Hand-over after the visit. The customer supplies assembly equipment to line builders. It wants a desktop gantry robot that feeds and drives screws by itself. The line builders set it on a bench in their own cells, add their own guarding and fixtures, and sometimes hang other tooling on the vertical axis. They expect 200 a year.

What they need:
- Working strokes of 500 mm across, 300 mm front to rear and 100 mm vertical, at 800 mm/s level and 300 mm/s vertical. Products stand up to 80 mm tall.
- One operator loads from the front. Neither he nor the robot should wait for the other.
- 5 kg for a fixture with its product, 3 kg of tooling on the vertical axis.
- The screw is a steel M3 x 8 with cross recess, head 5.6 mm across and 2.4 mm high, tipped in loose. Tighten to between 0.5 and 1.2 N m, one every 3 s wherever it goes. A missing or badly seated screw must be reported.
- Repeatability 0.05 mm.
- The bench space is 1,200 mm wide, 800 mm deep and 1,000 mm high, hoses and moving parts included. 80 kg complete.
- 230 V, 450 W; air at 6 bar.
- Dry hall, two shifts, plastic dust and dropped screws.
- The emergency stop (EN ISO 13850) must cut the drives and let the air off. The vertical axis must not fall.
- The operator changes bits and clears jams with hex keys.

Cost to make should stay under 5,500 euros, or the line builders will go on buying hand drivers.

Our own shop mills, turns, cuts and bends sheet, welds and assembles. Outside we can get castings, mouldings, extrusions, forgings, gears, springs, rubber, heat treatment, coatings, circuit boards and the usual catalogue parts for motion, air and control.

The designer's answer:

### Where the three seconds go

An M3 x 8 needs 8 / 0.5 = 16 turns: 0.96 s at 1,000 rpm. Bit down and up, 60 mm each way at 300 mm/s, takes 0.4 s. A short hop, a nose lift and the next screw's arrival add about 0.7 s. That makes 2.1 s, so 0.9 s is spare; the longest hop, 500 mm, takes about 0.6 s of it.

The load cases:
- X moves about 11 kg with payload (estimate).
- The driver's air cylinder can push 121 N (16 mm bore, 6 bar).
- A carriage that runs into its stop brings ½ x 11 x 0.8² = 3.5 J.
- With the power off, about 7 kg hangs on Z.

### So that nobody waits: the layout

| Question | Chosen | Rejected, and why |
|---|---|---|
| Work places | Two tables that shuttle under a fixed bridge | One table stands still while it is loaded. A travelling bridge weighs about 23 kg, and 65 N gives it only 2.8 m/s² |
| Screw supply | Blown through a hose to the nose | Fetching each screw costs up to 2 x (500/800 + 0.14) = 1.5 s, 3.6 s in all |
| X and Y drive | Toothed belt | A 10 mm lead screw would turn at 4,800 rpm |
| Z drive | Ball screw with brake | On a belt, a break drops the head |
| Frame | Aluminium | The deck alone is 10 kg; in steel it is 28 kg, and the machine passes 80 kg |

The tables stand 304 mm apart and carry fixtures 190 mm wide, so one 500 mm X stroke covers both.

The fixtures run out over the sloping front, 40 mm above deck level, where they could catch a hand at a button. So all four buttons and the emergency stop sit on the upright face below: even at their stops the fixtures stay 12 mm behind the front edge. A bent steel apron closes the gap over the slope to 3 mm.

That stroke sets the bridge. Carriage 120, two bumpers 40 and travel 500 make 660 mm. Columns on top of the 672 mm base would leave 598 mm. Bolted to its outer sides they leave 672 mm, with 6 mm over at each end. Four M8 screws and two dowels hold each column to the base.

### One belt drive, used three times

The cost aim decides this: Y1, Y2 and X share motor, pulley, idler, fork, belt anchor, guide blocks and sensor. Closed-loop NEMA 23 steppers replace servos.

- A 20-tooth pulley of 3 mm pitch moves 60 mm a turn: 800 rpm at full speed.
- A third of the 1.9 N m holding torque on a 9.55 mm radius gives about 65 N. That accelerates 11 kg at 5.9 m/s².
- A 1,000-line encoder gives 60 / 4,000 = 0.015 mm a count.

Each axis has two 15 mm miniature rails 62 mm apart, with four blocks. The worst moment is on X: 121 N at the bit, 195 mm in front of the rail seats, is 24 N m. Across the rails that is 380 N, shared by two blocks rated 4.61 kN each.

The Y motors hang under the deck, and the saddles pass over their pulleys. Fixed steel covers lie over belts and rails, and the tables straddle them, so screws that fall from above stay out. Below the covers' skirts a gap of 12 mm stays open, through which a screw can roll in; brush strips must close it and aren't in the model yet.

### A head that stays up

Z needs 1,800 rpm on a 10 mm lead. At 0.4 N m and 80 % efficiency the motor gives 200 N against about 70 N of weight. The 0.5 N m brake sits on the screw itself and holds 2π x 0.5 / 0.01 = 314 N, even without the belt. The motor is folded back behind the Z housing.

The front plate has six spare 5.5 mm holes for the line builders' tooling.

### From loose screw to seated screw

A pocketed wheel lifts screws from the hopper and tips them onto a vibrating two-plate track. Brushes and a strip over the track pass only hanging screws. A slider takes one across to the hose. Hose and tubes have bores of 6 to 6.2 mm: the 5.6 mm head passes, and the 10.4 mm screw can't turn over.

Two sprung jaws catch it. The bit pushes it through them. Two springs carry the cylinder's push to the driver, with 25 N at first and 44 N after 12 mm (0.82 N/mm each), so the bit follows the screw in.

A ring sensor reports the screw's arrival. A depth sensor and the driver's torque signal judge it: torque without depth is a bad screw.

### What 200 a year allows

Moulds and die-casting tools don't pay at this volume. Extrusion dies do: the beam alone uses 134 m a year, and its section arrives with chambers, slots and lips that would otherwise be milled.

| Pieces | Material | Process |
|---|---|---|
| Base profiles, columns, beam, beam cover, Z body | Aluminium 6063-T6 | Extruded, sawn; seats and holes machined |
| Deck, carriages, tables, head brackets, feeder walls | Aluminium 6061-T6 | Milled from plate, bar or block |
| Panels, covers, apron, feeder case | Steel DC01 | Laser-cut, bent, painted |
| Feeder shelf | Mild steel S235, 4 mm | Laser-cut |
| Hopper, flags, strips | Stainless 304 | Laser-cut, bent |
| Track plates | Stainless 420 | Laser-cut, tumbled so that screws glide |
| Spacers, stop posts | Stainless 303 | Turned |
| Nose, jaws | Tool steel O1 | Milled, then hardened |
| Escapement body and slider | 42CrMo4 and phosphor bronze | Milled; unlike metals slide |
| Fixtures | Phenolic laminate | Milled; four nests, easily replaced |
| Lifting wheel | Acetal | Milled |
| Lid, panes | Acrylic | Laser-cut; lid bent hot |

Motors, guides, ball screw, brake, driver, cylinders, valves, vibrator and electrics are bought; only the two output boards are our own design.

### Wires, air and the stop

The cables of the X and Z motors and of the head climb inside the columns. Those for Z and the head follow a drag chain on the beam; the head's then arch freely down to it. The ring sensor's lead is the exception: it follows the feed hose. The stop button drops a safety relay, which at once stops the driver and the feeder, closes the brake and opens the dump valve. X and Y have no brakes, and without power they would coast into their bumpers. So the controller first brakes them, in about 0.8 / 5.9 = 0.14 s. After 0.5 s the relay's delayed contact drops the contactor, which cuts the motor supply and the driver's.

### Building and opening it

Deck, bars and profiles go together first, then both table drives and the apron, then the bridge, whose columns slide sideways onto their dowels. Z unit, head and feeder follow. The wired bottom panel closes the base last and comes off between the feet.

For a new bit, one pinch screw frees the driver. For a jam, the feeder's left side comes off with seven screws.

### Against the brief

| Target | Verdict |
|---|---|
| 500 / 300 / 100 mm | Met; hard stops lie 6, 3 and 2 mm or more beyond |
| 800 and 300 mm/s | Not shown yet: the motors' torque curves at 36 V must give 0.63 N m at 800 rpm and 0.4 N m at 1,800 rpm |
| Products 80 mm tall | Met; the nose's toe rises to 102 mm above the fixture |
| Load while driving | Met with two tables; whether neither waits hangs on the loading time, to be asked of the customer |
| 5 kg, 3 kg | Met; 65 N gives a loaded table of about 7 kg 9 m/s², and 200 N lifts the head even at 98 N, with 3 kg more on it |
| 0.5 to 1.2 N m | Met; clutch 0.4 to 1.8 N m |
| A screw every 3 s | To be tested; 2.1 s worked out for a short hop, 2.7 s for the longest |
| Screw faults reported | To be tested |
| 0.05 mm | To be tested; one count is 0.015 mm |
| 1,200 x 800 x 1,000 mm | Met: about 1,010 x 670 x 890 mm, with the chain at its right end and the head up |
| 80 kg | To be weighed; 66 kg specified, about 72.5 kg estimated with feeder and shelf |
| 230 V, 450 W | Voltage met; the drives' currents must be set to suit and the draw tested, as the supplies together could give 350 + 108 + 75 = 533 W |
| Air at 6 bar | Met; the driver's cylinder pushes 121 N against the springs' 44 N |
| Emergency stop | Circuit provided, with X and Y braked before their power goes; to be tested, and its performance level (c at least) worked out |
| Z must not fall | Missed: the slide holds, with 314 N against 70 N, but the driver's own stroke can sink |
| Dust, dropped screws, two shifts | To be tested; the guides' wipers are their only seals, and the Y covers still lack their brush strips |
| Hex keys for bit and jam | Met; one M4 and seven M3 socket screws |
| 5,500 euros | Not costed, which must be done before release; shared drives, steppers and extrusions serve it |

Weak spots, with what each still needs:
- With the air off, the driver can sink through its own 60 mm stroke, although Z holds. Its cylinder must get a rod lock that shuts when the air goes off. Still to be worked out are the lock's holding force, its air line and its room, as the cylinder's bracket and the push bar stand only 18 mm apart.
- Behind the apron the fixtures still pass 40 mm above the open deck. The line builders' guarding must keep hands out of there; the customer has yet to confirm it.
- In a power cut X and Y still coast into their bumpers. Whether these take the 3.5 J must be worked out.
- The chain passes the right column by about 35 mm, which the guarding must leave free.
- The feeder is tooled for one screw; the brief asks for no other.

The rod lock, the brush strips and the costing hold up the release; lock and strips are not yet in the model that follows.

design.py (build123d, millimetres) builds the pieces and their assembly, and ends with product, the parts list, where each made piece names the folder of its shop programs. Its other words: bodies: what moves as one, the first standing still; joins: how the copies of a body hold; joints: a tree, each at 0 in the pose drawn; stops: copies that meet at the end of a range; loops: pins that close a linkage; couples: gears, screws, belts and cables; followers: pushed along until they touch; springs: their two ends; cables: drawn only; order: each copy with the way it comes from, and how far; show: about six seconds of the product at work; carries: the load of its use; yearly: how many are made in a year; spec: the ratings, loads, sizes and flows of such a product; drives: what moves each axis; tools: tool points with their payload. Part 1 of 7:

FILE: design.py
"""Benchtop screw-driving robot: a fixed bridge with X and Z, two shuttle tables, an electric driver and a blow feeder."""

import math
from functools import cache
from typing import NamedTuple

from build123d import *


RIGHT, LEFT, BACK, FRONT, UP, DOWN = (1, 0, 0), (-1, 0, 0), (0, 1, 0), (0, -1, 0), (0, 0, 1), (0, 0, -1)
SIDES = (-1, 1)
HERE = Location()
CUT = Mode.SUBTRACT
PITCH = {3: 0.5, 4: 0.7, 5: 0.8, 6: 1, 8: 1.25}
CLEARANCE = {3: 3.4, 4: 4.5, 5: 5.5, 6: 6.6, 8: 9}
COUNTERBORE = {3: 6, 4: 8, 5: 9.5, 6: 11, 8: 14}
CAP_HEAD = {3: 5.5, 4: 7, 5: 8.5, 6: 10, 8: 13}
HEX_KEY = {3: 2.5, 4: 3, 5: 4, 6: 5, 8: 6}
DOWEL_PLAY, DOWEL_GRIP, RIB_GRIP = 0.03, 0.012, 0.045


class Screws(NamedTuple):
    """Like screws: their standard size, the thickness they clamp, the way their heads point and where the heads bear."""

    size: str
    grip: float
    out: tuple
    points: list

    @property
    def d(self):
        return int(self.size.split("M")[1].split("x")[0])

    @property
    def length(self):
        return int(self.size.split("x")[1])

    def seats(self, frame=HERE):
        return [frame * Location(Plane(p, z_dir=self.out)) for p in self.points]

    def nut_seats(self, frame=HERE, sheet=0):
        return [seat * Pos(0, 0, -self.grip - sheet) * Rot(180, 0, 0) for seat in self.seats(frame)]


def grid(xs, ys, zs):
    return [(x, y, z) for x in xs for y in ys for z in zs]


def both(value, middle=0):
    return (middle - value, middle + value)


def row(count, pitch, middle=0):
    return [middle + (k - (count - 1) / 2) * pitch for k in range(count)]


def ring(diameter, angles):
    return [(diameter / 2 * math.cos(math.radians(a)), diameter / 2 * math.sin(math.radians(a))) for a in angles]


def frame_at(origin, x_dir, z_dir):
    return Location(Plane(origin, x_dir=x_dir, z_dir=z_dir))


# ---- Units as sold, from their data sheets
RUBBER_FOOT_D = 38  # diameter at the product
RUBBER_FOOT_D2 = 32  # diameter at the floor
RUBBER_FOOT_H = 20  # height
RUBBER_FOOT_HOLE = 6.4  # hole for the screw
RUBBER_FOOT_SINK = 13  # recess for the screw's head
RUBBER_FOOT_SEAT = 5.6  # from the product to the face under the screw's head
RUBBER_FOOT_WASHER = 14.6  # washer's outside diameter

SPRING_BRAKE_OD = 46  # coil body's diameter
SPRING_BRAKE_L = 25  # length from the mounting face
SPRING_BRAKE_PCD = 40  # circle of the three mounting screws
SPRING_BRAKE_HOLE = 3.2  # hole for a mounting screw
SPRING_BRAKE_SLEEVE = 5  # diameter of the spacer sleeves round the screws
SPRING_BRAKE_FLANGE = 0  # thickness of the steel flange on z = 0; 0 if the disc rubs on the machine's own face
SPRING_BRAKE_DISC = 4  # friction disc's thickness
SPRING_BRAKE_PLATE = 2.5  # armature plate's thickness
SPRING_BRAKE_GAP = 0.1  # air gap when braked
SPRING_BRAKE_BORE = 6  # hub's bore, H7
SPRING_BRAKE_KEY = 2  # keyway's width
SPRING_BRAKE_KH = 1  # keyway's depth in the hub
SPRING_BRAKE_HUB = 10.5  # hub's outer diameter
SPRING_BRAKE_HL = 8  # hub's length
SPRING_BRAKE_WIRE = 1.3  # lead's outer diameter

PARALLEL_KEY_B = 2  # width
PARALLEL_KEY_H = 2  # height
PARALLEL_KEY_L = 8  # length over the round ends
PARALLEL_KEY_CHAMFER = 0.2  # chamfer of the long edges

AIR_CYLINDER_ROUND_BORE = 16  # piston diameter
AIR_CYLINDER_ROUND_STROKE = 100  # stroke
AIR_CYLINDER_ROUND_TUBE = 17.3  # barrel diameter
AIR_CYLINDER_ROUND_D = 20  # end caps' diameter
AIR_CYLINDER_ROUND_CAP = 12  # end caps' length
AIR_CYLINDER_ROUND_BE = 16  # nose thread
AIR_CYLINDER_ROUND_BP = 1.5  # its pitch
AIR_CYLINDER_ROUND_BF = 17  # its length
AIR_CYLINDER_ROUND_ROD = 6  # rod diameter
AIR_CYLINDER_ROUND_WF = 22  # shoulder to the rod's thread, drawn in
AIR_CYLINDER_ROUND_KK = 6  # rod thread
AIR_CYLINDER_ROUND_PITCH = 1  # its pitch
AIR_CYLINDER_ROUND_AM = 16  # its length
AIR_CYLINDER_ROUND_SW = 5  # rod's spanner flats
AIR_CYLINDER_ROUND_PIVOT = 160  # shoulder to the rear pivot, with the stroke
AIR_CYLINDER_ROUND_EW = 12  # rear eye's width
AIR_CYLINDER_ROUND_CD = 6  # rear pivot's hole
AIR_CYLINDER_ROUND_EYE = 8  # rear eye's radius
AIR_CYLINDER_ROUND_PORT = 5  # port thread's outside diameter

COMPACT_CYLINDER_E = 27.5  # body, both ways
COMPACT_CYLINDER_LEN = 45  # body length
COMPACT_CYLINDER_TG = 16  # fixing holes apart, both ways
COMPACT_CYLINDER_RT = 4  # thread in both ends of the fixing holes
COMPACT_CYLINDER_THRU = 3.3  # fixing hole between the threads, for a long screw one size smaller
COMPACT_CYLINDER_ROD = 6  # rod diameter
COMPACT_CYLINDER_AF = 5  # across the rod's flats
COMPACT_CYLINDER_WH = 4.5  # rod's shoulder before the body, rod in
COMPACT_CYLINDER_KD = 3  # rod's thread
COMPACT_CYLINDER_DEEP = 8  # depth of the rod's inside thread, 0 if outside
COMPACT_CYLINDER_STUD = 0  # length of the rod's outside thread, 0 if inside
COMPACT_CYLINDER_EE = 5  # air port's thread diameter: M5 or G1/8 (9.73)
COMPACT_CYLINDER_PL = 6  # ports from the body's ends
COMPACT_CYLINDER_SEAT = 6  # centring hole in the rear face, 2 deep

HEXAGON_STANDOFF_M = 3  # thread, major diameter
HEXAGON_STANDOFF_L = 40  # length
HEXAGON_STANDOFF_AF = 5.5  # width across flats
HEXAGON_STANDOFF_DEPTH = 8  # thread depth from each end; half of L where it runs right through

GEAR_MOTOR_SPUR_D = 37  # gearbox diameter
GEAR_MOTOR_SPUR_GEARS = 26.5  # gearbox length
GEAR_MOTOR_SPUR_CAN = 34.5  # motor diameter
GEAR_MOTOR_SPUR_CAN_L = 30.8  # motor length behind the gearbox
GEAR_MOTOR_SPUR_OFF = 7  # shaft from the gearbox's middle
GEAR_MOTOR_SPUR_SHAFT = 6  # shaft diameter
GEAR_MOTOR_SPUR_FLAT = 5.5  # shaft over its flat
GEAR_MOTOR_SPUR_SHAFT_L = 21  # shaft's end from the front
GEAR_MOTOR_SPUR_FLAT_L = 12  # length of the flat
GEAR_MOTOR_SPUR_BOSS = 12  # boss round the shaft, diameter
GEAR_MOTOR_SPUR_BOSS_H = 6  # boss height
GEAR_MOTOR_SPUR_RING = 31  # circle of the six M3 threads, diameter
GEAR_MOTOR_SPUR_ENCODER = 0  # length of the encoder, 0 without

PUSH_IN_FITTING_TUBE = 4  # tube outside diameter
PUSH_IN_FITTING_D = 5  # thread diameter, major
PUSH_IN_FITTING_PITCH = 0.8  # thread pitch
PUSH_IN_FITTING_LT = 4  # thread length
PUSH_IN_FITTING_HEX = 10  # width across flats
PUSH_IN_FITTING_HEX_H = 4  # height of the hexagon
PUSH_IN_FITTING_BODY = 9.8  # body diameter
PUSH_IN_FITTING_H = 14.5  # height of the body over the seat
PUSH_IN_FITTING_COLLAR = 2.2  # height of the release collar over the body
PUSH_IN_FITTING_INSERT = 15  # depth that the tube goes in, from the collar's top
PUSH_IN_FITTING_ORIFICE = 2.5  # narrowest bore

RING_TERMINAL_BARE_HOLE = 4.3  # hole in the palm
RING_TERMINAL_BARE_B = 8  # palm width
RING_TERMINAL_BARE_T = 1.6  # palm thickness
RING_TERMINAL_BARE_L = 18  # length overall
RING_TERMINAL_BARE_TUBE = 4.2  # tube diameter
RING_TERMINAL_BARE_INNER = 2.6  # tube bore
RING_TERMINAL_BARE_BARREL = 7  # tube length for the crimp

SPRING_WASHER_OD = 7.6  # outer diameter
SPRING_WASHER_S = 0.9  # thickness, pressed flat
SPRING_WASHER_B = 1.5  # width of the section

RUBBER_GROMMET_HOLE = 25  # hole in the panel
RUBBER_GROMMET_T = 2  # panel thickness
RUBBER_GROMMET_BORE = 19  # bore, for the cable
RUBBER_GROMMET_OD = 31  # flange diameter
RUBBER_GROMMET_F = 2  # flange thickness, each side
RUBBER_GROMMET_H = 6  # height over all
RUBBER_GROMMET_SKIN = 0  # skin that closes the bore at the outer face, 0 if open

MOTOR_PSU_L = 215  # length
MOTOR_PSU_W = 115  # width
MOTOR_PSU_H = 30  # height
MOTOR_PSU_HOLES = [[-75.0, -25.0], [-75.0, 25.0], [75.0, -25.0], [75.0, 25.0]]  # threaded holes in the base, x and y
MOTOR_PSU_THREAD = 4  # their thread
MOTOR_PSU_SCREW_IN = 4  # how deep a screw may enter the base
MOTOR_PSU_ENDS = 9  # screw terminals
MOTOR_PSU_PITCH = 9.5  # terminals, centre to centre
MOTOR_PSU_STEP = 17  # length of the terminals' end
MOTOR_PSU_VENTS = [14, 12]  # ventilation holes along and across
MOTOR_PSU_VENT_X = 26.5  # middle of the ventilation holes
MOTOR_PSU_FAN = [60]  # fan diameter; none if it cools by itself

LOGIC_PSU_L = 129  # length
LOGIC_PSU_W = 97  # width
LOGIC_PSU_H = 30  # height
LOGIC_PSU_HOLES = [[-52.5, -38.5], [-52.5, 38.5], [52.5, -38.5], [52.5, 38.5]]  # threaded holes in the base, x and y
LOGIC_PSU_THREAD = 3  # their thread
LOGIC_PSU_SCREW_IN = 2  # how deep a screw may enter the base
LOGIC_PSU_ENDS = 7  # screw terminals
LOGIC_PSU_PITCH = 9.5  # terminals, centre to centre
LOGIC_PSU_STEP = 17  # length of the terminals' end
LOGIC_PSU_VENTS = [12, 10]  # ventilation holes along and across
LOGIC_PSU_VENT_X = -8.5  # middle of the ventilation holes
LOGIC_PSU_FAN = []  # fan diameter; none if it cools by itself

IEC_INLET_W = 50  # overall width
IEC_INLET_H = 36  # overall height
IEC_INLET_CORE = 31  # width of the flange without its screw lugs
IEC_INLET_T = 3  # flange thickness
IEC_INLET_CUT_W = 27.5  # cut-out width
IEC_INLET_CUT_H = 32  # cut-out height
IEC_INLET_CUT_R = 2  # largest corner radius of the cut-out
IEC_INLET_SCREWS = [-20, 20]  # screws from the middle, along x
IEC_INLET_SCREW = 3.4  # screw hole, countersunk for M3
IEC_INLET_INLET_Y = 5  # middle of the inlet above the middle of the cut-out
IEC_INLET_FUSE_Y = [-10.2]  # middle of the fuse drawer; none without a fuse
IEC_INLET_BEHIND = 24  # depth of the body behind the panel's outside
IEC_INLET_TAB = 6.3  # tab width, 0.8 thick
IEC_INLET_TAB_L = 8  # tab length

LIT_ROCKER_SWITCH_L = 32  # rim length, in front of the panel
LIT_ROCKER_SWITCH_W = 25  # rim width
LIT_ROCKER_SWITCH_RIM = 2.2  # rim thickness
LIT_ROCKER_SWITCH_CUT_L = 30.2  # cut-out length
LIT_ROCKER_SWITCH_CUT_W = 22.2  # cut-out width
LIT_ROCKER_SWITCH_PANEL_MIN = 0.8  # thinnest panel
LIT_ROCKER_SWITCH_PANEL_MAX = 3  # thickest panel
LIT_ROCKER_SWITCH_DEPTH = 17  # body depth behind the panel's front, without the tabs
LIT_ROCKER_SWITCH_TILT = 8  # tilt of the rocker to either side
LIT_ROCKER_SWITCH_TAB_W = 6.3  # width of the push-on tabs
LIT_ROCKER_SWITCH_TAB_L = 9  # length of the tabs
LIT_ROCKER_SWITCH_TABS = [[0, -5.5], [0, 5.5], [10, -5.5], [10, 5.5]]  # tabs' places, x and y

PANEL_PUSH_BUTTON_BARREL = 16  # barrel thread, major diameter
PANEL_PUSH_BUTTON_HEAD = 18  # head diameter
PANEL_PUSH_BUTTON_HEAD_H = 2  # head height
PANEL_PUSH_BUTTON_BUTTON = 12  # button diameter
PANEL_PUSH_BUTTON_RAISE = 0.3  # how far the button stands above the head
PANEL_PUSH_BUTTON_TRAVEL = 2.5  # button travel
PANEL_PUSH_BUTTON_THREAD_L = 15  # threaded length behind the panel's front
PANEL_PUSH_BUTTON_DEPTH = 26  # depth behind the panel's front, without the tabs
PANEL_PUSH_BUTTON_TABS = [[-4.0, 0], [0, 0], [4.0, 0]]  # tabs' places, x and y
PANEL_PUSH_BUTTON_TAB_L = 7  # tab length
PANEL_PUSH_BUTTON_NUT = 18  # nut across flats
PANEL_PUSH_BUTTON_PANEL = 2  # panel thickness for which the nut is drawn
PANEL_PUSH_BUTTON_RING = []  # diameter of the light ring, on lit sizes

CIRCULAR_GX_RING = 7  # pins on the circle
CIRCULAR_GX_MID = 1  # pins in the middle, 0 or 1
CIRCULAR_GX_PC = 7.6  # pins' circle
CIRCULAR_GX_PIND = 1  # pin diameter
CIRCULAR_GX_THREAD = 16  # thread, pitch 1 mm
CIRCULAR_GX_FRONT = 11.5  # from the panel's back to the front end
CIRCULAR_GX_FLANGE = 19  # flange diameter
CIRCULAR_GX_FT = 2.5  # flange thickness
CIRCULAR_GX_REAR = 16  # diameter behind the flange
CIRCULAR_GX_BACK = 7.5  # from the panel's back to the insert's end
CIRCULAR_GX_CUP = 4.5  # length of the solder cups
CIRCULAR_GX_L = 23.5  # length overall
CIRCULAR_GX_INSIDE = 13.2  # bore for the plug
CIRCULAR_GX_NUT = 18  # nut across flats
CIRCULAR_GX_NUTT = 2  # nut thickness

# ---- Base and bridge. Origin: on the bench, under the middle of the front edge.
BASE_HALF, BASE_BOTTOM, DECK_TOP = 336, 20, 140
DECK_Y, DECK_HALF, DECK_T = (62, 583), 306, 12
DECK_UNDER = DECK_TOP - DECK_T
NOSE_CAP_T, SLOPE_FOOT, FASCIA_Y, FRONT_WALL, FASCIA_T = 3, 93, 9, 3, 2
SLOPE_RUN = DECK_TOP - SLOPE_FOOT  # the front slopes at 45 degrees
PAN_T, PANEL_T, COVER_T, SHELF_T = 2, 1.5, 1.2, 4
PAN_TOP, PAN_HALF, LEDGE_X = BASE_BOTTOM + PAN_T, 286, 272
BAR_HALF, BAR_W, BAR_H, BAR_Y = 271, 16, 20, (70, 345)  # inner frame
COLUMN_W, COLUMN_Y, COLUMN_TOP, COLUMN_WALL, COLUMN_CAP_T = 37, (470, 570), 515, 6, 2
COLUMN_OUT, COLUMN_MID, COLUMN_PADS = BASE_HALF + COLUMN_W, sum(COLUMN_Y) / 2, (44, 113)
DUCT_D, DUCT_Z, BEAM_DUCT_Y = 30, 79, 540  # cable ways through the columns
CAP_WINDOW = ((-12.5, 10), both(22), 6)
BEAM_Z, BEAM_HALF, BEAM_FRONT, BEAM_BACK = 465, 52, 29, -71
BEAM_COVER_HALF, BEAM_SLOT, RAW_GAP = 355, (37, 47), 1.5  # what moves keeps that gap to faces that stay as extruded
HOOD_SPAN, HOOD_HALF, HOOD_BACK = (225, 335), 33, -112
APRON_HALF, APRON_Z = 265, (76, 177)  # the fixtures pass 3 above it
BUTTON_X, STOP_X, BUTTON_HOLE, STOP_HOLE = (-158, 124, 197, -110), 284, 16.2, 22.3
SOCKET_X, BUZZER_X, ROCKER_X, FASCIA_Z = 88, 162, 237, 42
ROCKER_CUT, SMALL_ROCKER_CUT = (LIT_ROCKER_SWITCH_CUT_L, LIT_ROCKER_SWITCH_CUT_W), (19.2, 13)
INLET_CUT = (IEC_INLET_CUT_W, IEC_INLET_CUT_H)  # IEC 60320 C14
FAN_AT, FAN_PITCH, INLET_AT = (0, 75), 50, (75, 70)
FEET = grid(both(296), (110, 548), [BASE_BOTTOM])
DRIVE_AT = grid((-225, -135, 135, 225), [403], [PAN_TOP])
MOTOR_SUPPLY, LOGIC_SUPPLY, CONTROLLER_AT = frame_at((210, 228, PAN_TOP), FRONT, UP), frame_at((85, 270, PAN_TOP), FRONT, UP), (-175, 260, PAN_TOP)
RELAY_AT, CONTACTOR_AT, FILTER_AT, GROMMET_AT = (65, 115, PAN_TOP), (-28, 268, PAN_TOP), (60, 440, PAN_TOP), (-255, 150, BASE_BOTTOM)
EARTH_Y = row(4, 14, 508)
EARTH_STUDS = [frame_at((s * 20, y, PAN_TOP), (s, 0, 0), UP) for s in (1, -1) for y in EARTH_Y]
EARTH_BONDS = [frame_at((130, 50, 28), LEFT, UP), frame_at((-50, 440, DECK_UNDER), BACK, DOWN), frame_at((-50, DECK_Y[1], 70), DOWN, FRONT),
               *(frame_at((s * DECK_HALF, EARTH_Y[0], 79), UP, (-s, 0, 0)) for s in SIDES)]
BONDED = ("front", "deck", "rear", "left side", "right side")
CLINCH_HOLE, STANDOFF_HOLE, SMALL_WASHER_T = 5.4, 4.2, 0.5
BOARD, BOARD_HOLES, STANDOFF = (96, 50, 1.6), grid(both(44), both(21), [0]), 6
BOARD_OUTPUTS = grid(row(6, 13), [-19], [BOARD[2]])
BOARD_SUPPLY, BOARD_SWITCH, BOARD_SENSOR, BOARD_INPUTS = grid((-33, -21, -8, 24), [19], [BOARD[2]])
POWER_PITCH = 3.96  # JST VH: two ways for the supply, the outer two of three for the switch
SUPPLY_PINS, SWITCH_PINS = both(POWER_PITCH / 2), both(POWER_PITCH)
BASE_BOARD = Pos(-55, 140, PAN_TOP + STANDOFF)
BRICK, BRICK_AT, BRICK_SLEEVES, DECK_WAY, DECK_WAY_D = (84, 150, 36), (-283, 315, DECK_TOP), (32, 12), (-252, 470, DECK_TOP), 16


def on_fascia(x):
    return frame_at((x, FASCIA_Y, FASCIA_Z), RIGHT, FRONT)


STOP_AT = on_fascia(STOP_X) * Pos(0, 5, 0)  # so high that its nut turns clear of the profile's ledge
APRON_SCREWS = Screws("ISO7380 M4x8", PANEL_T, FRONT, grid(row(4, 160), [-PANEL_T], [84]))
NOSE_CAP_HOLES = [(58, 117), (6, 84), (14.5, 24.5)]
NOSE_CAP_SCREWS = {s: Screws("ISO7380 M3x10", NOSE_CAP_T, (s, 0, 0), [(s * BASE_HALF, y, z) for y, z in NOSE_CAP_HOLES]) for s in SIDES}
DECK_SCREWS = {s: Screws("ISO4762 M5x12", 5, DOWN, grid([s * (LEDGE_X + 7)], row(4, 150, 322), [DECK_UNDER - 5])) for s in SIDES}
BAR_SCREWS = Screws("ISO4762 M5x20", 13, DOWN, grid((-250, -60, 60, 250), [0], [-13]))
FRONT_SCREWS = Screws("ISO4762 M5x25", BAR_W, BACK, grid((-220, -20, 90, 196), [BAR_W / 2], [-BAR_H / 2]))
BARS = [Pos(0, y, DECK_UNDER) for y in BAR_Y]
PAN_SCREWS = {s: Screws("ISO7380 M4x10", PAN_T, DOWN, grid([s * (LEDGE_X + 7)], row(3, 170, 330), [BASE_BOTTOM])) for s in SIDES}
PAN_FRONT_SCREWS = Screws("ISO7380 M4x10", PAN_T, DOWN, grid(row(3, 180), [54], [BASE_BOTTOM]))
FOOT_SCREWS = {s: Screws("ISO4762 M6x16", RUBBER_FOOT_SEAT, DOWN, [(x, y, BASE_BOTTOM - RUBBER_FOOT_SEAT) for x, y, _ in FEET if x * s > 0]) for s in SIDES}
REAR_SCREWS = {s: Screws("ISO7380 M4x10", PANEL_T, BACK, grid([s * 329.5], [DECK_Y[1] + PANEL_T], COLUMN_PADS)) for s in SIDES}
FAN_SCREWS = Screws("ISO7380 M4x10", PANEL_T, BACK, grid(both(FAN_PITCH / 2, FAN_AT[0]), [DECK_Y[1] + PANEL_T], both(FAN_PITCH / 2, FAN_AT[1])))
INLET, FAN = frame_at((INLET_AT[0], DECK_Y[1] + PANEL_T, INLET_AT[1]), LEFT, BACK), frame_at((FAN_AT[0], DECK_Y[1], FAN_AT[1]), RIGHT, FRONT)
INLET_SCREWS = Screws("ISO10642 M3x10", IEC_INLET_T + PANEL_T, UP, grid(IEC_INLET_SCREWS, [0], [IEC_INLET_T]))
COLUMN_BOLTS = {s: Screws("ISO4762 M8x20", COLUMN_WALL, (s, 0, 0), grid([s * (BASE_HALF + COLUMN_WALL)], both(28, COLUMN_MID), COLUMN_PADS)) for s in SIDES}
COLUMN_DOWELS = {s: grid([s * BASE_HALF], [COLUMN_MID], COLUMN_PADS) for s in SIDES}
BEAM_BOLTS = {s: Screws("ISO4762 M6x20", COLUMN_WALL, (s, 0, 0), grid([s * (BASE_HALF + COLUMN_WALL)], (518, 550), both(41, BEAM_Z))) for s in SIDES}
BEAM_DOWELS = {s: grid([s * BASE_HALF], [560], both(41, BEAM_Z)) for s in SIDES}
COLUMN_CAP_SCREWS = Screws("ISO7380 M3x8", COLUMN_CAP_T, UP, grid([0], both(46.5), [COLUMN_CAP_T]))
COLUMN_CAPS = {s: Pos(s * (BASE_HALF + COLUMN_W / 2), COLUMN_MID, COLUMN_TOP) for s in SIDES}
BEAM_COVER_SCREWS = {s: Screws("ISO7380 M4x10", 4, FRONT, grid([s * 348], [COLUMN_Y[0] - 4], both(15, BEAM_Z))) for s in SIDES}
SHELF_SCREWS = Screws("ISO4762 M5x12", SHELF_T, DOWN, grid([-325], (320, 385, 450, 505), [BASE_BOTTOM - SHELF_T]))
DRIVE_SCREWS = Screws("ISO7380 M4x8", 3, UP, grid([0], both(56), [3]))
CONTROLLER_SCREWS = Screws("ISO7380 M4x8", 3, UP, grid(both(82), both(35), [3]))
RELAY_SCREWS = Screws("ISO7380 M4x8", 3, UP, grid(both(48), [0], [3]))
CONTACTOR_SCREWS = Screws("ISO7380 M4x8", 3, UP, grid([0], both(34), [3]))
FILTER_SCREWS = Screws("ISO7380 M4x8", 3, UP, grid([0], both(37), [3]))
MOTOR_SUPPLY_SCREWS = Screws("ISO7380 M4x5", PAN_T, DOWN, [(x, y, -PAN_T) for x, y in MOTOR_PSU_HOLES])
LOGIC_SUPPLY_SCREWS = Screws("ISO7380 M3x4", PAN_T + SMALL_WASHER_T, DOWN, [(x, y, -PAN_T - SMALL_WASHER_T) for x, y in LOGIC_PSU_HOLES])  # the supply allows 2 deep
EARTH_GRIP = RING_TERMINAL_BARE_T + SPRING_WASHER_S
EARTH_SCREW = Screws("ISO7380 M4x8", EARTH_GRIP, UP, [(0, 0, EARTH_GRIP)])
BOARD_SCREWS = Screws("ISO7380 M3x5", BOARD[2], UP, [(x, y, BOARD[2]) for x, y, _ in BOARD_HOLES])
STANDOFF_STUDS = Screws("stud M3x6", 0, UP, [(x, y, -STANDOFF) for x, y, _ in BOARD_HOLES])
PAN_UNITS = [*((DRIVE_SCREWS, Pos(at)) for at in DRIVE_AT), (CONTROLLER_SCREWS, Pos(CONTROLLER_AT)), (RELAY_SCREWS, Pos(RELAY_AT)), (FILTER_SCREWS, Pos(FILTER_AT)),
             (CONTACTOR_SCREWS, Pos(CONTACTOR_AT)), *((EARTH_SCREW, stud) for stud in EARTH_STUDS)]
PAN_NUTS = [place for pattern, frame in PAN_UNITS for place in pattern.nut_seats(frame, PAN_T)]
REAR_NUTS = EARTH_SCREW.nut_seats(EARTH_BONDS[2], PANEL_T)
PAN_STANDOFFS = [seat * Pos(0, 0, -PAN_T) for seat in STANDOFF_STUDS.seats(BASE_BOARD)]


# ---- The three belt axes. Origin: on the rails' seat at mid-travel, x toward the motor
class BeltAxis(NamedTuple):
    travel: float
    idler: float
    motor: float
    rail: float
    rail_holes: int


Y_DRIVE, X_DRIVE = BeltAxis(300, -199, 236, 470, 12), BeltAxis(500, -302, 298, 645, 16)
TABLE_X, TABLE_MID, TABLE_Y, HEAD_X = 152, 310, 200, -224
Y_AXES = [frame_at((s * TABLE_X, TABLE_MID, DECK_TOP), BACK, UP) for s in SIDES]
X_AXIS = frame_at((0, COLUMN_Y[0] + BEAM_FRONT, BEAM_Z), LEFT, FRONT)
AXES, BELT_DRIVES = [*Y_AXES, X_AXIS], [Y_DRIVE, Y_DRIVE, X_DRIVE]
CARRIAGES = [*(axis * Pos(TABLE_Y - TABLE_MID, 0, 0) for axis in Y_AXES), X_AXIS * Pos(-HEAD_X, 0, 0)]


class Guide(NamedTuple):
    """A miniature profile rail and its block, to the MGN sizes."""

    rail_w: float
    rail_h: float
    pitch: float
    height: float
    width: float
    length: float
    steel: float
    holes: tuple
    thread: float


GUIDE_15, GUIDE_12 = Guide(15, 10, 40, 16, 32, 42.1, 26.7, (20, 25), 4), Guide(12, 8, 25, 13, 27, 34.7, 21.7, (15, 20), 3.5)
LONG_GUIDE_12 = GUIDE_12._replace(length=45.4, steel=32.4, holes=(20, 20))
RAIL_SINK, RAIL_OFFSET, BLOCK_OFFSET = 4.5, 31, 38
CARRIAGE_HALF, CARRIAGE_TOP, CHANNEL_HALF, CHANNEL_TOP = 60, 26, 15, 21
GROOVE_HALF, BEAM_GROOVE_HALF, GROOVE_DEPTH, WEB_T = 14.5, 15.5, 8, 12
MOTOR_SIDE, MOTOR_HOLES, MOTOR_PILOT, MOTOR_FLANGE, ENCODER_L = 56.4, 47.14, 38.1, 5, 20  # NEMA 23
SHAFT_D, SHAFT_L, SHAFT_FLAT, XY_STACK, Z_STACK = 8, 21, 3.5, 76, 56
BELT_PITCH, TEETH, BELT_W, Z_BELT_W = 3, 20, 15, 9  # HTD 3M
BELT_LAND, BELT_BACK, TOOTH_H, TOOTH_PHASE = 9.17, 10.4, 1.2, 1
HUB_D, HUB_L, FLANGE_D, FLANGE_T, BELT_PLAY, PULLEY_LIFT = 15, 7, 23, 1.2, 0.8, 1.5
BELT_MID = PULLEY_LIFT + HUB_L + FLANGE_T + BELT_PLAY + BELT_W / 2 - WEB_T
IDLER_HALF = BELT_W / 2 + BELT_PLAY + FLANGE_T
FORK_X, FORK_HALF, FORK_HOLE, WASHER_T, SHIM_T, TENSION_GAP = (-30, 8), 14, 7.5, 1.6, 0.5, 4
ANCHOR_HALF, ANCHOR_BOTTOM, ANCHOR_ROOT, ANCHOR_TEETH, CLAMP_T = 23, -4, BELT_LAND - TOOTH_H - 0.12, row(15, BELT_PITCH), 2
BELT_SEAT, TOOTH_GROOVE = both(BELT_W / 2 + 0.2, BELT_MID), 2.2
BUMPER_D, BUMPER_L = 12, 20
SENSOR_AHEAD, FLAG_HEIGHT, SENSOR_WAY_D = 18, 21, 5.5  # a flag trips its sensor at the end of the working stroke
FLAG_WAY_W, FLAG_WAY_Z, FLAG_WAY_DEPTH, FORK_NOTCH = 4, (10, 26.5), 7, 9  # room for the flag and the fork's screws while a bumper gives
COLUMN_FLAG_WAY = X_AXIS * frame_at((-BASE_HALF, -RAIL_OFFSET, sum(FLAG_WAY_Z) / 2), UP, LEFT)
FLAG_WAY_CENTRES = FLAG_WAY_Z[1] - FLAG_WAY_Z[0] - FLAG_WAY_W
WING_HALF, WING_Z, LEG_Y, TABLE_INSIDE, TABLE_Z = 75, (2, 10), (49, 58), 63, (30, 40)
Y_COVER_HALF, Y_COVER_TOP, Y_SKIRT = 61, 28.2, 12
END_BLOCK = (16, 59.5, 25.5)
Y_ENDS = (Y_DRIVE.idler + FORK_X[0] - TENSION_GAP - END_BLOCK[0], DECK_Y[1] - TABLE_MID)
Y_STOP_FACES = (Y_ENDS[0] + END_BLOCK[0], Y_ENDS[1] - END_BLOCK[0])  # the bumpers meet end blocks and columns, 3 or more past the working stroke
Y_RAIL_MID = sum(Y_STOP_FACES) / 2
Y_RAILS = [axis * Pos(Y_RAIL_MID, 0, 0) for axis in Y_AXES]
RAIL_PIN_DEPTH = 7
RAIL_PINS = [(rails * Pos(u, RAIL_OFFSET + GUIDE_15.rail_w / 2 + 2, 0)).position for rails in Y_RAILS for u in row(3, 220)]  # one rail of each table lies against them
TABLE_DOWELS = grid([0], both(69), [WING_Z[1]])
FIXTURE, WAIST, NEST, NEST_PITCH = (290, 190, 12), (84, 30), (50, 46, 3), 72
FIXTURE_PINS, FIXTURE_DOWELS = grid(both(68), both(72), [TABLE_Z[1] + 4]), [(-50, -45, TABLE_Z[1]), (50, 45, TABLE_Z[1])]
ARM_HALF, ARM_Y, ARM_TOP = 24, (BEAM_SLOT[0] + RAW_GAP, BEAM_SLOT[1] - RAW_GAP), 39
ARM_MID = sum(ARM_Y) / 2

MOTORS = [axis * Pos(d.motor, 0, -WEB_T) for axis, d in zip(AXES, BELT_DRIVES)]
IDLERS = [axis * Pos(d.idler, 0, BELT_MID) for axis, d in zip(AXES, BELT_DRIVES)]
BLOCKS = [Pos(p) for p in grid(both(BLOCK_OFFSET), both(RAIL_OFFSET), [0])]
END_BLOCKS = [axis * end for axis in Y_AXES for end in (Pos(Y_ENDS[0], 0, 0), Pos(Y_ENDS[1], 0, 0) * Rot(0, 0, 180))]
BELT_FLAG = Pos(-CARRIAGE_HALF, -RAIL_OFFSET, FLAG_HEIGHT)


def rail_screws(guide, size, count, offsets):
    seat = guide.rail_h - RAIL_SINK
    return Screws(size, seat, UP, grid(row(count, guide.pitch), offsets, [seat]))


def block_screws(guide, size, grip):
    return Screws(size, grip, UP, grid(both(guide.holes[0] / 2), both(guide.holes[1] / 2), [guide.height + grip]))


Y_RAIL_SCREWS = rail_screws(GUIDE_15, "ISO4762 M3x12", Y_DRIVE.rail_holes, both(RAIL_OFFSET))
X_RAIL_SCREWS = rail_screws(GUIDE_15, "ISO4762 M3x12", X_DRIVE.rail_holes, both(RAIL_OFFSET))
BLOCK_15_SCREWS, BLOCK_12_SCREWS = block_screws(GUIDE_15, "ISO4762 M3x10", 6.5), block_screws(GUIDE_12, "ISO4762 M3x8", 5)
LONG_BLOCK_SCREWS = block_screws(LONG_GUIDE_12, "ISO4762 M3x8", 5)
MOTOR_SCREWS = Screws("ISO4762 M4x12", MOTOR_FLANGE, DOWN, grid(both(MOTOR_HOLES / 2), both(MOTOR_HOLES / 2), [-MOTOR_FLANGE]))
PULLEY_SCREW = Screws("ISO4026 M3x4", 0, BACK, [(0, SHAFT_FLAT + 4, HUB_L / 2)])
FORK_LOCK = Screws("ISO4762 M4x35", 2 * FORK_HALF + WASHER_T, UP, grid([-21.5], both(8), [FORK_HALF + WASHER_T]))
Y_TENSION = Screws("ISO4762 M4x25", 10 + TENSION_GAP, LEFT, [(FORK_X[0] - TENSION_GAP - 10, 0, 0)])
X_TENSION = Screws("ISO4762 M4x20", COLUMN_WALL + TENSION_GAP, LEFT, [(FORK_X[0] - TENSION_GAP - COLUMN_WALL, 0, 0)])
CLAMP_SCREWS = Screws("ISO7380 M3x8", CLAMP_T, BACK, grid(row(3, 17), [BELT_BACK + CLAMP_T], [17]))  # a key reaches them over the rail
ANCHOR_SCREWS = Screws("ISO10642 M4x12", CARRIAGE_TOP - CHANNEL_TOP, UP, grid(both(9), [1.5], [CARRIAGE_TOP]))
BUMPER_STUDS = [Screws("stud M4x8", 0, (s, 0, 0), [(s * CARRIAGE_HALF, -s * RAIL_OFFSET, CARRIAGE_TOP - BUMPER_D / 2)]) for s in SIDES]  # each meets an end block's plain half
SENSOR_SCREWS = Screws("ISO4762 M3x8", 3, UP, grid([0], both(10.5), [3]))
FLAG_SCREWS = Screws("ISO7380 M3x5", 1, LEFT, grid([-1], (6, 12.5), [0]))
END_BLOCK_SCREWS = Screws("ISO4762 M5x25", 18, UP, grid([9], both(52), [18]))
Y_COVER_SCREWS = Screws("ISO7380 M3x8", COVER_T, LEFT, grid([-COVER_T], both(44), [8]))
TABLE_SCREWS = Screws("ISO4762 M5x30", 22.5, UP, grid(both(45), both(69), [WING_Z[1] + 22.5]))
FIXTURE_SCREWS = Screws("ISO4762 M4x12", 4, UP, grid(both(NEST_PITCH / 2), both(13), [TABLE_Z[1] + 4]))
BACK_COVER_SCREWS = Screws("ISO7380 M3x8", COVER_T, DOWN, grid((-300, -45, 210), both(42), [BEAM_BACK - COVER_T]))
HOOD_SCREWS = Screws("ISO7380 M3x8", COVER_T, DOWN, grid((245, 310), both(43), [BEAM_BACK - COVER_T]))

# ---- Z unit. Origin: the middle of the X carriage's two arms
Z_UNIT = Pos(HEAD_X, COLUMN_Y[0] + BEAM_FRONT - ARM_TOP, BEAM_Z)
Z_HALF, Z_DEPTH, Z_FLOOR, Z_WALL, Z_SPAN, Z_CAP_T = 46, 58, 8, 3, (-109, 171), 10
Z_TOP, Z_BOTTOM = Z_SPAN[1] + Z_CAP_T, Z_SPAN[0] - Z_CAP_T
Z_COVER_HALF, Z_COVER_Y = 37, (-82, -71)
Z_STROKE, Z_OVERTRAVEL, SLIDE_Z, SLIDE_HALF = (-41, 59), 2, 15, 50
Z_RANGE = (Z_STROKE[0] - Z_OVERTRAVEL, Z_STROKE[1] + Z_OVERTRAVEL)
BUFFER_D, BUFFER_BORE, BUFFER_H, POST_NECK, POST_AT = 18, 10, 8, 3, (-31, -31)  # a post on each cap holds a buffer end on to the carriage
POST_HEIGHTS = [abs(cap - SLIDE_Z - end) - SLIDE_HALF - BUFFER_H + POST_NECK for cap, end in zip(Z_SPAN, Z_RANGE)]
Z_RAIL_X, Z_RAIL_L, Z_BLOCK_OFFSET = 21, 230, 32
SLIDE_X, SLIDE_Y, SLIDE_BASE, NUT_SEAT, BRIDGE_T = 38, (-70, -21), 8, SLIDE_Z + 18, 15
CHEEK_Y, CHEEK_HALF = (-90, -59), 53
SCREW_Y, SCREW_D, SCREW_LEAD, SCREW_THREAD, NUT_D = -48, 12, 10, (-81, 135), 24
BEARING_BLOCK_Z, BEARING_NIP, RETAINER_T, FRICTION_T = (132, 147), 0.1, 2, 1.5
BLOCK_FOOT_X, BLOCK_FOOT_T, BLOCK_FOOT_TOP, BLOCK_HOLES_X = (-15, 7), 14, 161, (-10, 2)
Z_MOTOR_Y, MOTOR_PLATE_Z, BOX_DEPTH, BOX_BOTTOM, BOX_WINDOW = 33, (154, 162), 98, 87, (both(28), (66, 90), 8)
Z_RAILS = Z_UNIT * frame_at((0, -Z_FLOOR, SLIDE_Z), DOWN, FRONT)
Z_BLOCKS = [Z_RAILS * Pos(p) for p in grid(both(Z_BLOCK_OFFSET), both(Z_RAIL_X), [0])]
Z_MOTOR = Z_UNIT * Pos(0, Z_MOTOR_Y, MOTOR_PLATE_Z[0]) * Rot(0, 0, -90)
BALL_SCREW = Z_UNIT * Pos(0, SCREW_Y, 0)
BRAKE_SEAT = Pos(0, 0, Z_SPAN[0] + FRICTION_T) * Rot(0, 0, 120)
BRAKE_KEY = BRAKE_SEAT * frame_at((0, SPRING_BRAKE_BORE / 2 - 1.2, SPRING_BRAKE_HL / 2), UP, BACK)  # DIN 6885 keyway
Z_BELT = Z_MOTOR * Pos(Z_MOTOR_Y - SCREW_Y, 0, PULLEY_LIFT)
Z_PULLEYS = [Z_MOTOR * Pos(0, 0, PULLEY_LIFT), Z_BELT * Rot(0, 0, -90)]
PULLEYS = [motor * Pos(0, 0, PULLEY_LIFT) for motor in MOTORS]
Z_HOME = Z_STROKE[1] + SLIDE_HALF + SENSOR_AHEAD
Z_SENSOR_X, Z_LEAD_WAY_D, Z_LEAD_WAYS = 22, 4.8, grid([40.3], [0], (SLIDE_Z + Z_HOME, 118))
SENSORS = [*(axis * Pos(-d.travel / 2 - CARRIAGE_HALF - SENSOR_AHEAD, -RAIL_OFFSET, 0) for axis, d in zip(AXES, BELT_DRIVES)),
           Z_RAILS * Pos(-Z_HOME, Z_SENSOR_X, 0)]
SENSOR_WAYS = [*(sensor * Pos(0, -22, 0) for sensor in SENSORS[:2]), X_AXIS * frame_at((-BASE_HALF, -RAIL_OFFSET, 5), UP, RIGHT)]
FLAGS = [*(carriage * BELT_FLAG for carriage in CARRIAGES), Z_RAILS * Pos(-SLIDE_HALF, Z_SENSOR_X, FLAG_HEIGHT)]
STOP_POSTS = [Z_UNIT * frame_at((*POST_AT, cap - s * height), RIGHT, (0, 0, s)) for s, cap, height in zip(SIDES, Z_SPAN, POST_HEIGHTS)]
BUFFERS = [post * Pos(0, 0, POST_NECK - BUFFER_H) for post in STOP_POSTS]

Z_BODY_SCREWS = Screws("ISO4762 M4x12", 3.5, FRONT, grid(both(9), [-3.5], both(ARM_MID)))
Z_BODY_DOWELS = grid([0], [0], both(ARM_MID))
Z_RAIL_SCREWS = rail_screws(GUIDE_12, "ISO4762 M3x10", 9, both(Z_RAIL_X))
POST_SCREWS = [Screws(size, height, DOWN, [(0, 0, 0)]) for size, height in zip(("ISO7380 M4x35", "ISO7380 M4x45"), POST_HEIGHTS)]
Z_PORTS = [(s * x, y) for s in SIDES for x, y in ((41, -4), (42, -50))]
TOP_CAP_SCREWS = Screws("ISO4762 M3x12", 6, UP, [(x, y, Z_SPAN[1] + 6) for x, y in Z_PORTS])
BOTTOM_CAP_SCREWS = Screws("ISO4762 M3x12", 6, DOWN, [(x, y, Z_SPAN[0] - 6) for x, y in Z_PORTS])
Z_COVER_SCREWS = {z: Screws("ISO7380 M3x6", COVER_T, FRONT, grid(both(15), [Z_COVER_Y[0]], [z - s * Z_CAP_T / 2])) for s, z in zip(SIDES, (Z_BOTTOM, Z_TOP))}
BALL_NUT_SCREWS = Screws("ISO4762 M4x20", 10, UP, [(x, y, NUT_SEAT + 10) for x, y in ring(32, (45, 135, 225, 315))])
BEARING_BLOCK_SCREWS = Screws("ISO10642 M4x16", Z_FLOOR, BACK, grid(BLOCK_HOLES_X, [0], (BEARING_BLOCK_Z[0] + 5, BLOCK_FOOT_TOP - 5)))
BEARING_BLOCK_DOWELS = grid(BLOCK_HOLES_X, [-Z_FLOOR], [(BEARING_BLOCK_Z[0] + BLOCK_FOOT_TOP) / 2])
RETAINER_SCREWS = Screws("ISO7380 M3x8", RETAINER_T, UP, grid(both(12), both(12), [BEARING_BLOCK_Z[1] + RETAINER_T]))
BRAKE_SCREWS = Screws("ISO7380 M3x35", SPRING_BRAKE_L + FRICTION_T, UP, [(x, y, SPRING_BRAKE_L) for x, y in ring(SPRING_BRAKE_PCD, (90, 210, 330))])
MOTOR_PLATE_SCREWS = Screws("ISO4762 M4x16", Z_FLOOR, FRONT, grid((-31, -20, 20, 31), [-Z_FLOOR], [sum(MOTOR_PLATE_Z) / 2]))
Z_MOTOR_SCREWS = Screws("ISO4762 M4x20", 13, UP, grid(both(MOTOR_HOLES / 2), both(MOTOR_HOLES / 2, Z_MOTOR_Y), [MOTOR_PLATE_Z[1]]))
BOX_SCREWS = {s: Screws("ISO7380 M3x6", COVER_T, (s, 0, 0), grid([s * Z_HALF], (15, 88), [sum(MOTOR_PLATE_Z) / 2])) for s in SIDES}
CHEEK_SCREWS = Screws("ISO4762 M4x12", 3.5, RIGHT, grid([SLIDE_X + 3.5], [-65], row(3, Z_BLOCK_OFFSET)))
FRONT_PLATE_SCREWS = Screws("ISO4762 M4x12", 3.5, FRONT, grid([41.5], [CHEEK_Y[0] - 3.5], row(5, 21)))
CHEEKS = [Z_UNIT * Pos(0, 0, SLIDE_Z) * Rot(0, turn, 0) for turn in (180, 0)]

# ---- Drag chain: 13 links on the beam, five in the bend, eight above; the runs lie two bend radii apart
LINK_PITCH, LINK_H, LINK_IN, LINK_OUT, LINK_BEND, LINK_PIN, CHAIN_LIFT = 30, 24, 15, 21, 36, 6, 0.6
LOWER_LINKS, BENT_LINKS, UPPER_LINKS, CHAIN_START = 13, 180 // LINK_BEND, 8, -280
LINK_ANGLES = [0] * LOWER_LINKS + row(BENT_LINKS, LINK_BEND, 90) + [180] * UPPER_LINKS
CHAIN_SEAT = -LINK_H / 2 - CHAIN_LIFT
CHAIN_PINS = [Vector(CHAIN_START, COLUMN_MID, BEAM_Z + BEAM_HALF - CHAIN_SEAT)]
for angle in LINK_ANGLES:
    CHAIN_PINS.append(CHAIN_PINS[-1] + Vector(LINK_PITCH, 0, 0).rotate(Axis.Y, -angle))
LINKS = [Pos(pin) * Rot(0, -angle, 0) for pin, angle in zip(CHAIN_PINS, LINK_ANGLES)]
CHAIN_ENDS = [Pos(CHAIN_PINS[0]) * Rot(0, 0, 180), Pos(CHAIN_PINS[-1]) * Rot(0, 180, 0)]
CHAIN_END_SCREWS = Screws("ISO10642 M4x10", 3, UP, grid((17, 29), [0], [CHAIN_SEAT + 3]))
BRACKET_T = 2
MOVING_END_SCREWS = CHAIN_END_SCREWS._replace(size="ISO10642 M4x12", grip=CHAIN_END_SCREWS.grip + BRACKET_T)
CHAIN_BRACKET_SCREWS = Screws("ISO7380 M4x10", BRACKET_T + COVER_T, RIGHT, grid([Z_HALF + BRACKET_T], (45, 75), [sum(MOTOR_PLATE_Z) / 2]))

# ---- Head. Origin: the tip of the jaws, on the bit's axis
HEAD = Pos(HEAD_X, 304, 238)
FRONT_PLATE_Y, FRONT_PLATE_Z = (58, 66), (182, 362)
TOOL_HALF, TOOL_Y, TOOL_Z, HEAD_RAIL_L = 27, (50, 58), (57, 358), 295
BRACKET_Y, ROD_X, ROD_Y, ROD_D = (23, 37), 20.5, 30, 5
PUSH_Z, DRIVER_BRACKET_Z, SHELF_TOP, NOSE_BRACKET_Z, FOOT_TOP, ABUTMENT_Z = (318, 328), (221, 263), 233, (46, 117), 58, (142, 152)
CLAMP_HALF, CLAMP_BOTTOM, DRIVER_D, NECK_D, DRIVER_TOP, NECK_BOTTOM, CHUCK_BOTTOM = 22, 203, 40, 28, 388, 180, 156
BIT_D, BIT_HEX, BIT_Z = 4, 6.35, (55, 175)  # 1/4 inch hexagon shank, ISO 1173
CYLINDER_X, CYLINDER_BRACKET_Z, CYLINDER_L, STROKE, CUSHION, NOSE_FLOAT = 40, (346, 356), AIR_CYLINDER_ROUND_PIVOT - AIR_CYLINDER_ROUND_EYE, 60, 12, 6
STOP_BLOCK_Z = (182, 202)
NOSE_HALF, NOSE_BOTTOM, NOSE_FILLET, BRANCH_Z, BRANCH_ANGLE, BRANCH_SOCKET = (9, 13), 14, 0.5, 20, 30, (16, 26)
TOE_X, TOE_HALF, TOE_DROP = (4, 6.5), 3, 3  # the nose lands on its toe, and leaves the jaws room to dip as they open
TUBE_D, FEED_BORE, INLET_TUBE_L, OUTLET_TUBE_L, OUTLET_SOCKET, RING_SENSOR_T = 8, 6, 38, 20, 10, 20
HOSE_CLAMP_X, HOSE_CLAMP_HALF, HOSE_CLAMP_L, HOSE_CLAMP_SLIT, HOSE_SQUEEZE = (-7, 18), 7, 20, 1.5, 0.2  # the feed hose is 8 x 6.2 polyurethane
RING_SENSOR_AT = BRANCH_SOCKET[0] + INLET_TUBE_L + HOSE_CLAMP_L / 2
JAW_HALF, JAW_PIVOT, JAW_SLOT, JAW_TAIL, JAW_SPRING_Z, JAW_OPEN = 5, (9.6, 19.5), 5.5, 11.5, 30, 12
JAW_SPRING_Y, JAW_PIN_D = (JAW_SLOT - 1.5, JAW_TAIL + 1), 2
BUSH_D, BUSH_L = 7, 16
BRANCH = Pos(0, 0, BRANCH_Z) * Rot(0, BRANCH_ANGLE, 0)
RING_SENSOR = HEAD * BRANCH * Pos(0, 0, RING_SENSOR_AT)
HEAD_RAIL = frame_at((0, TOOL_Y[0], sum(TOOL_Z) / 2), DOWN, FRONT)
PUSH_BLOCK, DRIVER_BLOCK, NOSE_BLOCK = (frame_at((0, TOOL_Y[0], z), DOWN, FRONT) for z in (306, 249, 99))
CYLINDER = HEAD * frame_at((CYLINDER_X, ROD_Y, CYLINDER_BRACKET_Z[1]), RIGHT, DOWN)
CYLINDER_PORTS = [CYLINDER * frame_at((0, AIR_CYLINDER_ROUND_D / 2, z), UP, BACK) for z in (-6, 6 - CYLINDER_L)]
REED, REED_UP, REED_BAND_T = (6, 5, 22), -124, 0.4
REED_X = (AIR_CYLINDER_ROUND_TUBE / 2, AIR_CYLINDER_ROUND_TUBE / 2 + REED[0])
REEDS = [CYLINDER * Pos(0, 0, z) * Rot(0, 0, turn) for z, turn in ((REED_UP, -110), (REED_UP + STROKE, -60))]  # bit up, bit down
SEATED, DEPTH_GAP = 56.5, 1  # the driver's bracket uncovers the depth sensor once it has come down so far
DEPTH_SENSOR, DEPTH_SENSOR_SIZE = frame_at((-TOOL_HALF, sum(TOOL_Y) / 2, DRIVER_BRACKET_Z[1] - SEATED), FRONT, LEFT), ((-3.5, 32), 18, 10)


class Coil(NamedTuple):
    wire: float
    outer: float
    coils: float
    free: float
    fitted: float


CUSHION_SPRING = Coil(0.9, 8, 22, 70, PUSH_Z[0] - DRIVER_BRACKET_Z[1])
NOSE_SPRING = Coil(0.8, 8, 11, 31, ABUTMENT_Z[0] - NOSE_BRACKET_Z[1])
JAW_SPRING = Coil(0.6, 4.8, 7, 12.5, JAW_SPRING_Y[1] - JAW_SPRING_Y[0])  # 10 N as fitted

TOOL_PLATE_SCREWS = Screws("ISO4762 M4x10", 3.5, FRONT, grid(both(19), [TOOL_Y[1] - 3.5], (195, 265, 335)))
TOOL_DOWELS = [(19, TOOL_Y[1], 230), (-19, TOOL_Y[1], 300)]
HEAD_RAIL_SCREWS = rail_screws(GUIDE_12, "ISO4762 M3x10", 12, [0])

DEPTH_SENSOR_SCREWS = Screws("ISO4762 M3x16", DEPTH_SENSOR_SIZE[2], UP, grid([0], both(4), [DEPTH_SENSOR_SIZE[2]]))
CYLINDER_BRACKET_SCREWS = Screws("ISO4762 M4x16", 8, BACK, grid((32, 41), [FRONT_PLATE_Y[1]], [sum(CYLINDER_BRACKET_Z) / 2]))
STOP_BLOCK_SCREWS = Screws("ISO4762 M4x45", 38, FRONT, grid([32], [FRONT_PLATE_Y[0] - 38], (187, 197)))
STOP_SCREW = Screws("ISO4762 M6x60", 50, UP, [(CYLINDER_X, ROD_Y, PUSH_Z[0] - STROKE - 6)])
ABUTMENT_SCREWS = Screws("ISO10642 M4x16", 8, BACK, grid(both(19), [TOOL_Y[1]], [sum(ABUTMENT_Z) / 2]))
ROD_THREADS = {z: Screws("rod M4x8", 0, UP, grid(both(ROD_X), [ROD_Y], [z])) for z in (DRIVER_BRACKET_Z[1], NOSE_BRACKET_Z[1])}
DRIVER_CLAMP_SCREWS = Screws("ISO4762 M4x20", 12, DOWN, grid(both(16), [16], [DRIVER_BRACKET_Z[0] - 12]))
PINCH_SCREW = Screws("ISO4762 M4x25", 13.25, RIGHT, [(12, -18, (CLAMP_BOTTOM + DRIVER_BRACKET_Z[0]) / 2)])
NOSE_SCREWS = Screws("ISO4762 M3x16", FOOT_TOP - NOSE_BRACKET_Z[0], UP, grid([0], both(9), [FOOT_TOP]))
RING_SENSOR_SCREWS = Screws("ISO4762 M3x25", RING_SENSOR_T, UP, grid([14], both(3.9), [RING_SENSOR_T]))
HOSE_CLAMP_SCREWS = Screws("ISO4762 M3x12", HOSE_CLAMP_HALF + HOSE_CLAMP_SLIT / 2, FRONT, grid([8], [-HOSE_CLAMP_HALF], both(5, HOSE_CLAMP_L / 2)))

# ---- Feeder. Origin
FEEDER = Pos(-456, 172, 40)
CASE_HALF, CASE_L, CASE_H, CASE_R, CASE_CHIN = 80, 380, 232, 65, (78, 63)
CASE_IN = CASE_HALF - PANEL_T
PANE_Y, PANE_Z, PANE_H, PANE_LAP, ACRYLIC_T = (40, 152), (79, 174), 72, 5, 2
LID_HALF, LID_FOOT, LID_BACK, LID_LAP, LID_PLAY, HINGE_X = 50, 140, 122, 6, 0.2, 30
LID_OUT = LID_PLAY + ACRYLIC_T
HINGE_AXIS = (LID_BACK + 3, CASE_H + LID_OUT + 2.5)
PLATE_T, FLOOR_FRONT, POST_Y, POST_TOP, HOPPER_WALL_Y, HOPPER_BACK, REAR_WALL_Y = 8, 80, 84, 117, 166, 262, 302
TRACK_Y, TRACK_Z, TRACK_GAP, TRACK_T = (84.5, 281), (120, 140), 3.2, 2  # tooled for M3 x 8 screws
TRACK_OUT, TRACK_SCREW_Z, CATCH_Y, CATCH_HALF = TRACK_GAP / 2 + TRACK_T + 1, 124.5, 272.5, 8.5
VIBRATOR_Y, VIBRATOR_TOP, CARRIER_Y = (105, 215), 62, (108, 162)
WHEEL_Z, WHEEL_D, WHEEL_W, WHEEL_POCKETS, SCOOP_SLANT, BRUSH_Z, BRUSH_REACH = 134, 140, 25, 10, 35, 185, 42
WHEEL_RIM, WHEEL_GAP, BRUSH_HALF, BRUSH_AT = 55, 0.5, 10, 19
HOPPER_T, HOPPER_HALF, HOPPER_SILL, HOPPER_TOP, GUTTER_HALF, GUTTER_FALL, CHEEK_SLOPE = 1, 70, 82, CASE_H - 4, 14, 32, 35
GUTTER = Pos(0, HOPPER_BACK - HOPPER_T, HOPPER_SILL) * Rot(90 - GUTTER_FALL, 0, 0)  # z runs up the hopper's floor from the wheel
CHEEK_RISE = (HOPPER_HALF - GUTTER_HALF) * math.tan(math.radians(CHEEK_SLOPE))
HOPPER_POSTS = grid(both(66), [HOPPER_BACK], (68, 200))
GEAR_SHAFT_D, GEAR_FLAT = GEAR_MOTOR_SPUR_SHAFT, GEAR_MOTOR_SPUR_FLAT - GEAR_MOTOR_SPUR_SHAFT / 2
GATE_X, GATE_Y, GATE_Z, SLIDER_Y, DROP_Y, GATE_STROKE, GATE_COVER_T = (-22, 28), (56, POST_Y), (102, 148), (64, 78), 75, 10, 6
SLIDER_X, SHANK_ROOM = (GATE_X[0] + COMPACT_CYLINDER_WH, 14), 8.5
TONGUE_X, TONGUE_Y, TONGUE_SLOT = (-15, TRACK_GAP / 2 - 0.1 - GATE_STROKE), DROP_Y + 0.9, 2  # a head bridges the tongue's slot
GEAR_MOTORS = [frame_at((0, REAR_WALL_Y + PLATE_T, WHEEL_Z), RIGHT, FRONT), frame_at((0, HOPPER_WALL_Y, BRUSH_Z), LEFT, BACK)]
BRUSHES = [frame_at((0, 0, BRUSH_AT), UP, (s, 0, 0)) for s in SIDES]
GATE_CYLINDER = frame_at((GATE_X[0] - COMPACT_CYLINDER_LEN, sum(SLIDER_Y) / 2, (TRACK_Z[1] + GATE_Z[1]) / 2), DOWN, RIGHT)
GATE_PORTS = [frame_at((0, -COMPACT_CYLINDER_E / 2, z), LEFT, FRONT) for z in (COMPACT_CYLINDER_LEN - COMPACT_CYLINDER_PL, COMPACT_CYLINDER_PL)]
GATE_ROD_END = COMPACT_CYLINDER_LEN + COMPACT_CYLINDER_WH
HOSE_CLAMPS = [RING_SENSOR * Pos(0, 0, -HOSE_CLAMP_L), FEEDER * frame_at((GATE_STROKE, DROP_Y, GATE_Z[0]), LEFT, DOWN)]
CATCH_WINGS = [Pos(0, CATCH_Y, 0) * Rot(0, 0, turn) for turn in (0, 180)]
FEEDER_BOARD = frame_at((0, POST_Y - STANDOFF, 35), RIGHT, FRONT)
HINGES = [Pos(x, *HINGE_AXIS) for x in both(HINGE_X)]
FEEDER_SWITCH, KNOB_AT, VALVES_AT = (50, 335, CASE_H), (0, -LID_OUT, LID_FOOT + 12), (9, 345, PLATE_T)
VALVE_X, VALVE_PORTS = row(4, 16), [(), (-8,), both(8), both(8)]  # dump, blow, escapement and stroke valve, with their outlets
REGULATOR = frame_at((-48, REAR_WALL_Y + PLATE_T, 120), LEFT, BACK)
BLOW_REGULATOR = frame_at((8, REAR_WALL_Y + PLATE_T, 172), UP, BACK)
HOSE_WAYS, CASE_WINDOW = grid(both(60), [0], [36]), ((-66, 30), (70, 185), 10)

PAD_D, PAD_H, PADS = 20, 20, grid(both(62), (145, 345), [0])
PAD_STUDS, PAD_FOOT_STUDS = Screws("stud M6x12", 0, DOWN, PADS), Screws("stud M6x12", SHELF_T, UP, [(x, y, -PAD_H) for x, y, _ in PADS])
LUG_T, LUG_REACH = 3, 7
LUGS = [frame_at((-CASE_IN, y, z), way, LEFT) for y, z, way in ((PANEL_T, 95, BACK), (PANEL_T, 147, BACK), (128, CASE_H - PANEL_T, DOWN), (CASE_L - PANEL_T, 124, FRONT))]
LUG_SCREW = Screws("ISO7380 M3x5", PANEL_T, UP, [(LUG_REACH, 0, PANEL_T)])
CASE_SCREWS = {s: Screws("ISO7380 M3x8", PANEL_T, (s, 0, 0), grid([s * CASE_HALF], ys, [PLATE_T / 2])) for s, ys in zip(SIDES, ((100, 230, 360), (100, 195, 285)))}
UPRIGHT_SCREWS = {y: Screws("ISO10642 M4x16", PLATE_T, DOWN, grid(both(35), [y + PLATE_T / 2], [0])) for y in (POST_Y, HOPPER_WALL_Y, REAR_WALL_Y)}
VIBRATOR_SCREWS = Screws("ISO10642 M4x16", PLATE_T, DOWN, grid([0], (120, 200), [0]))
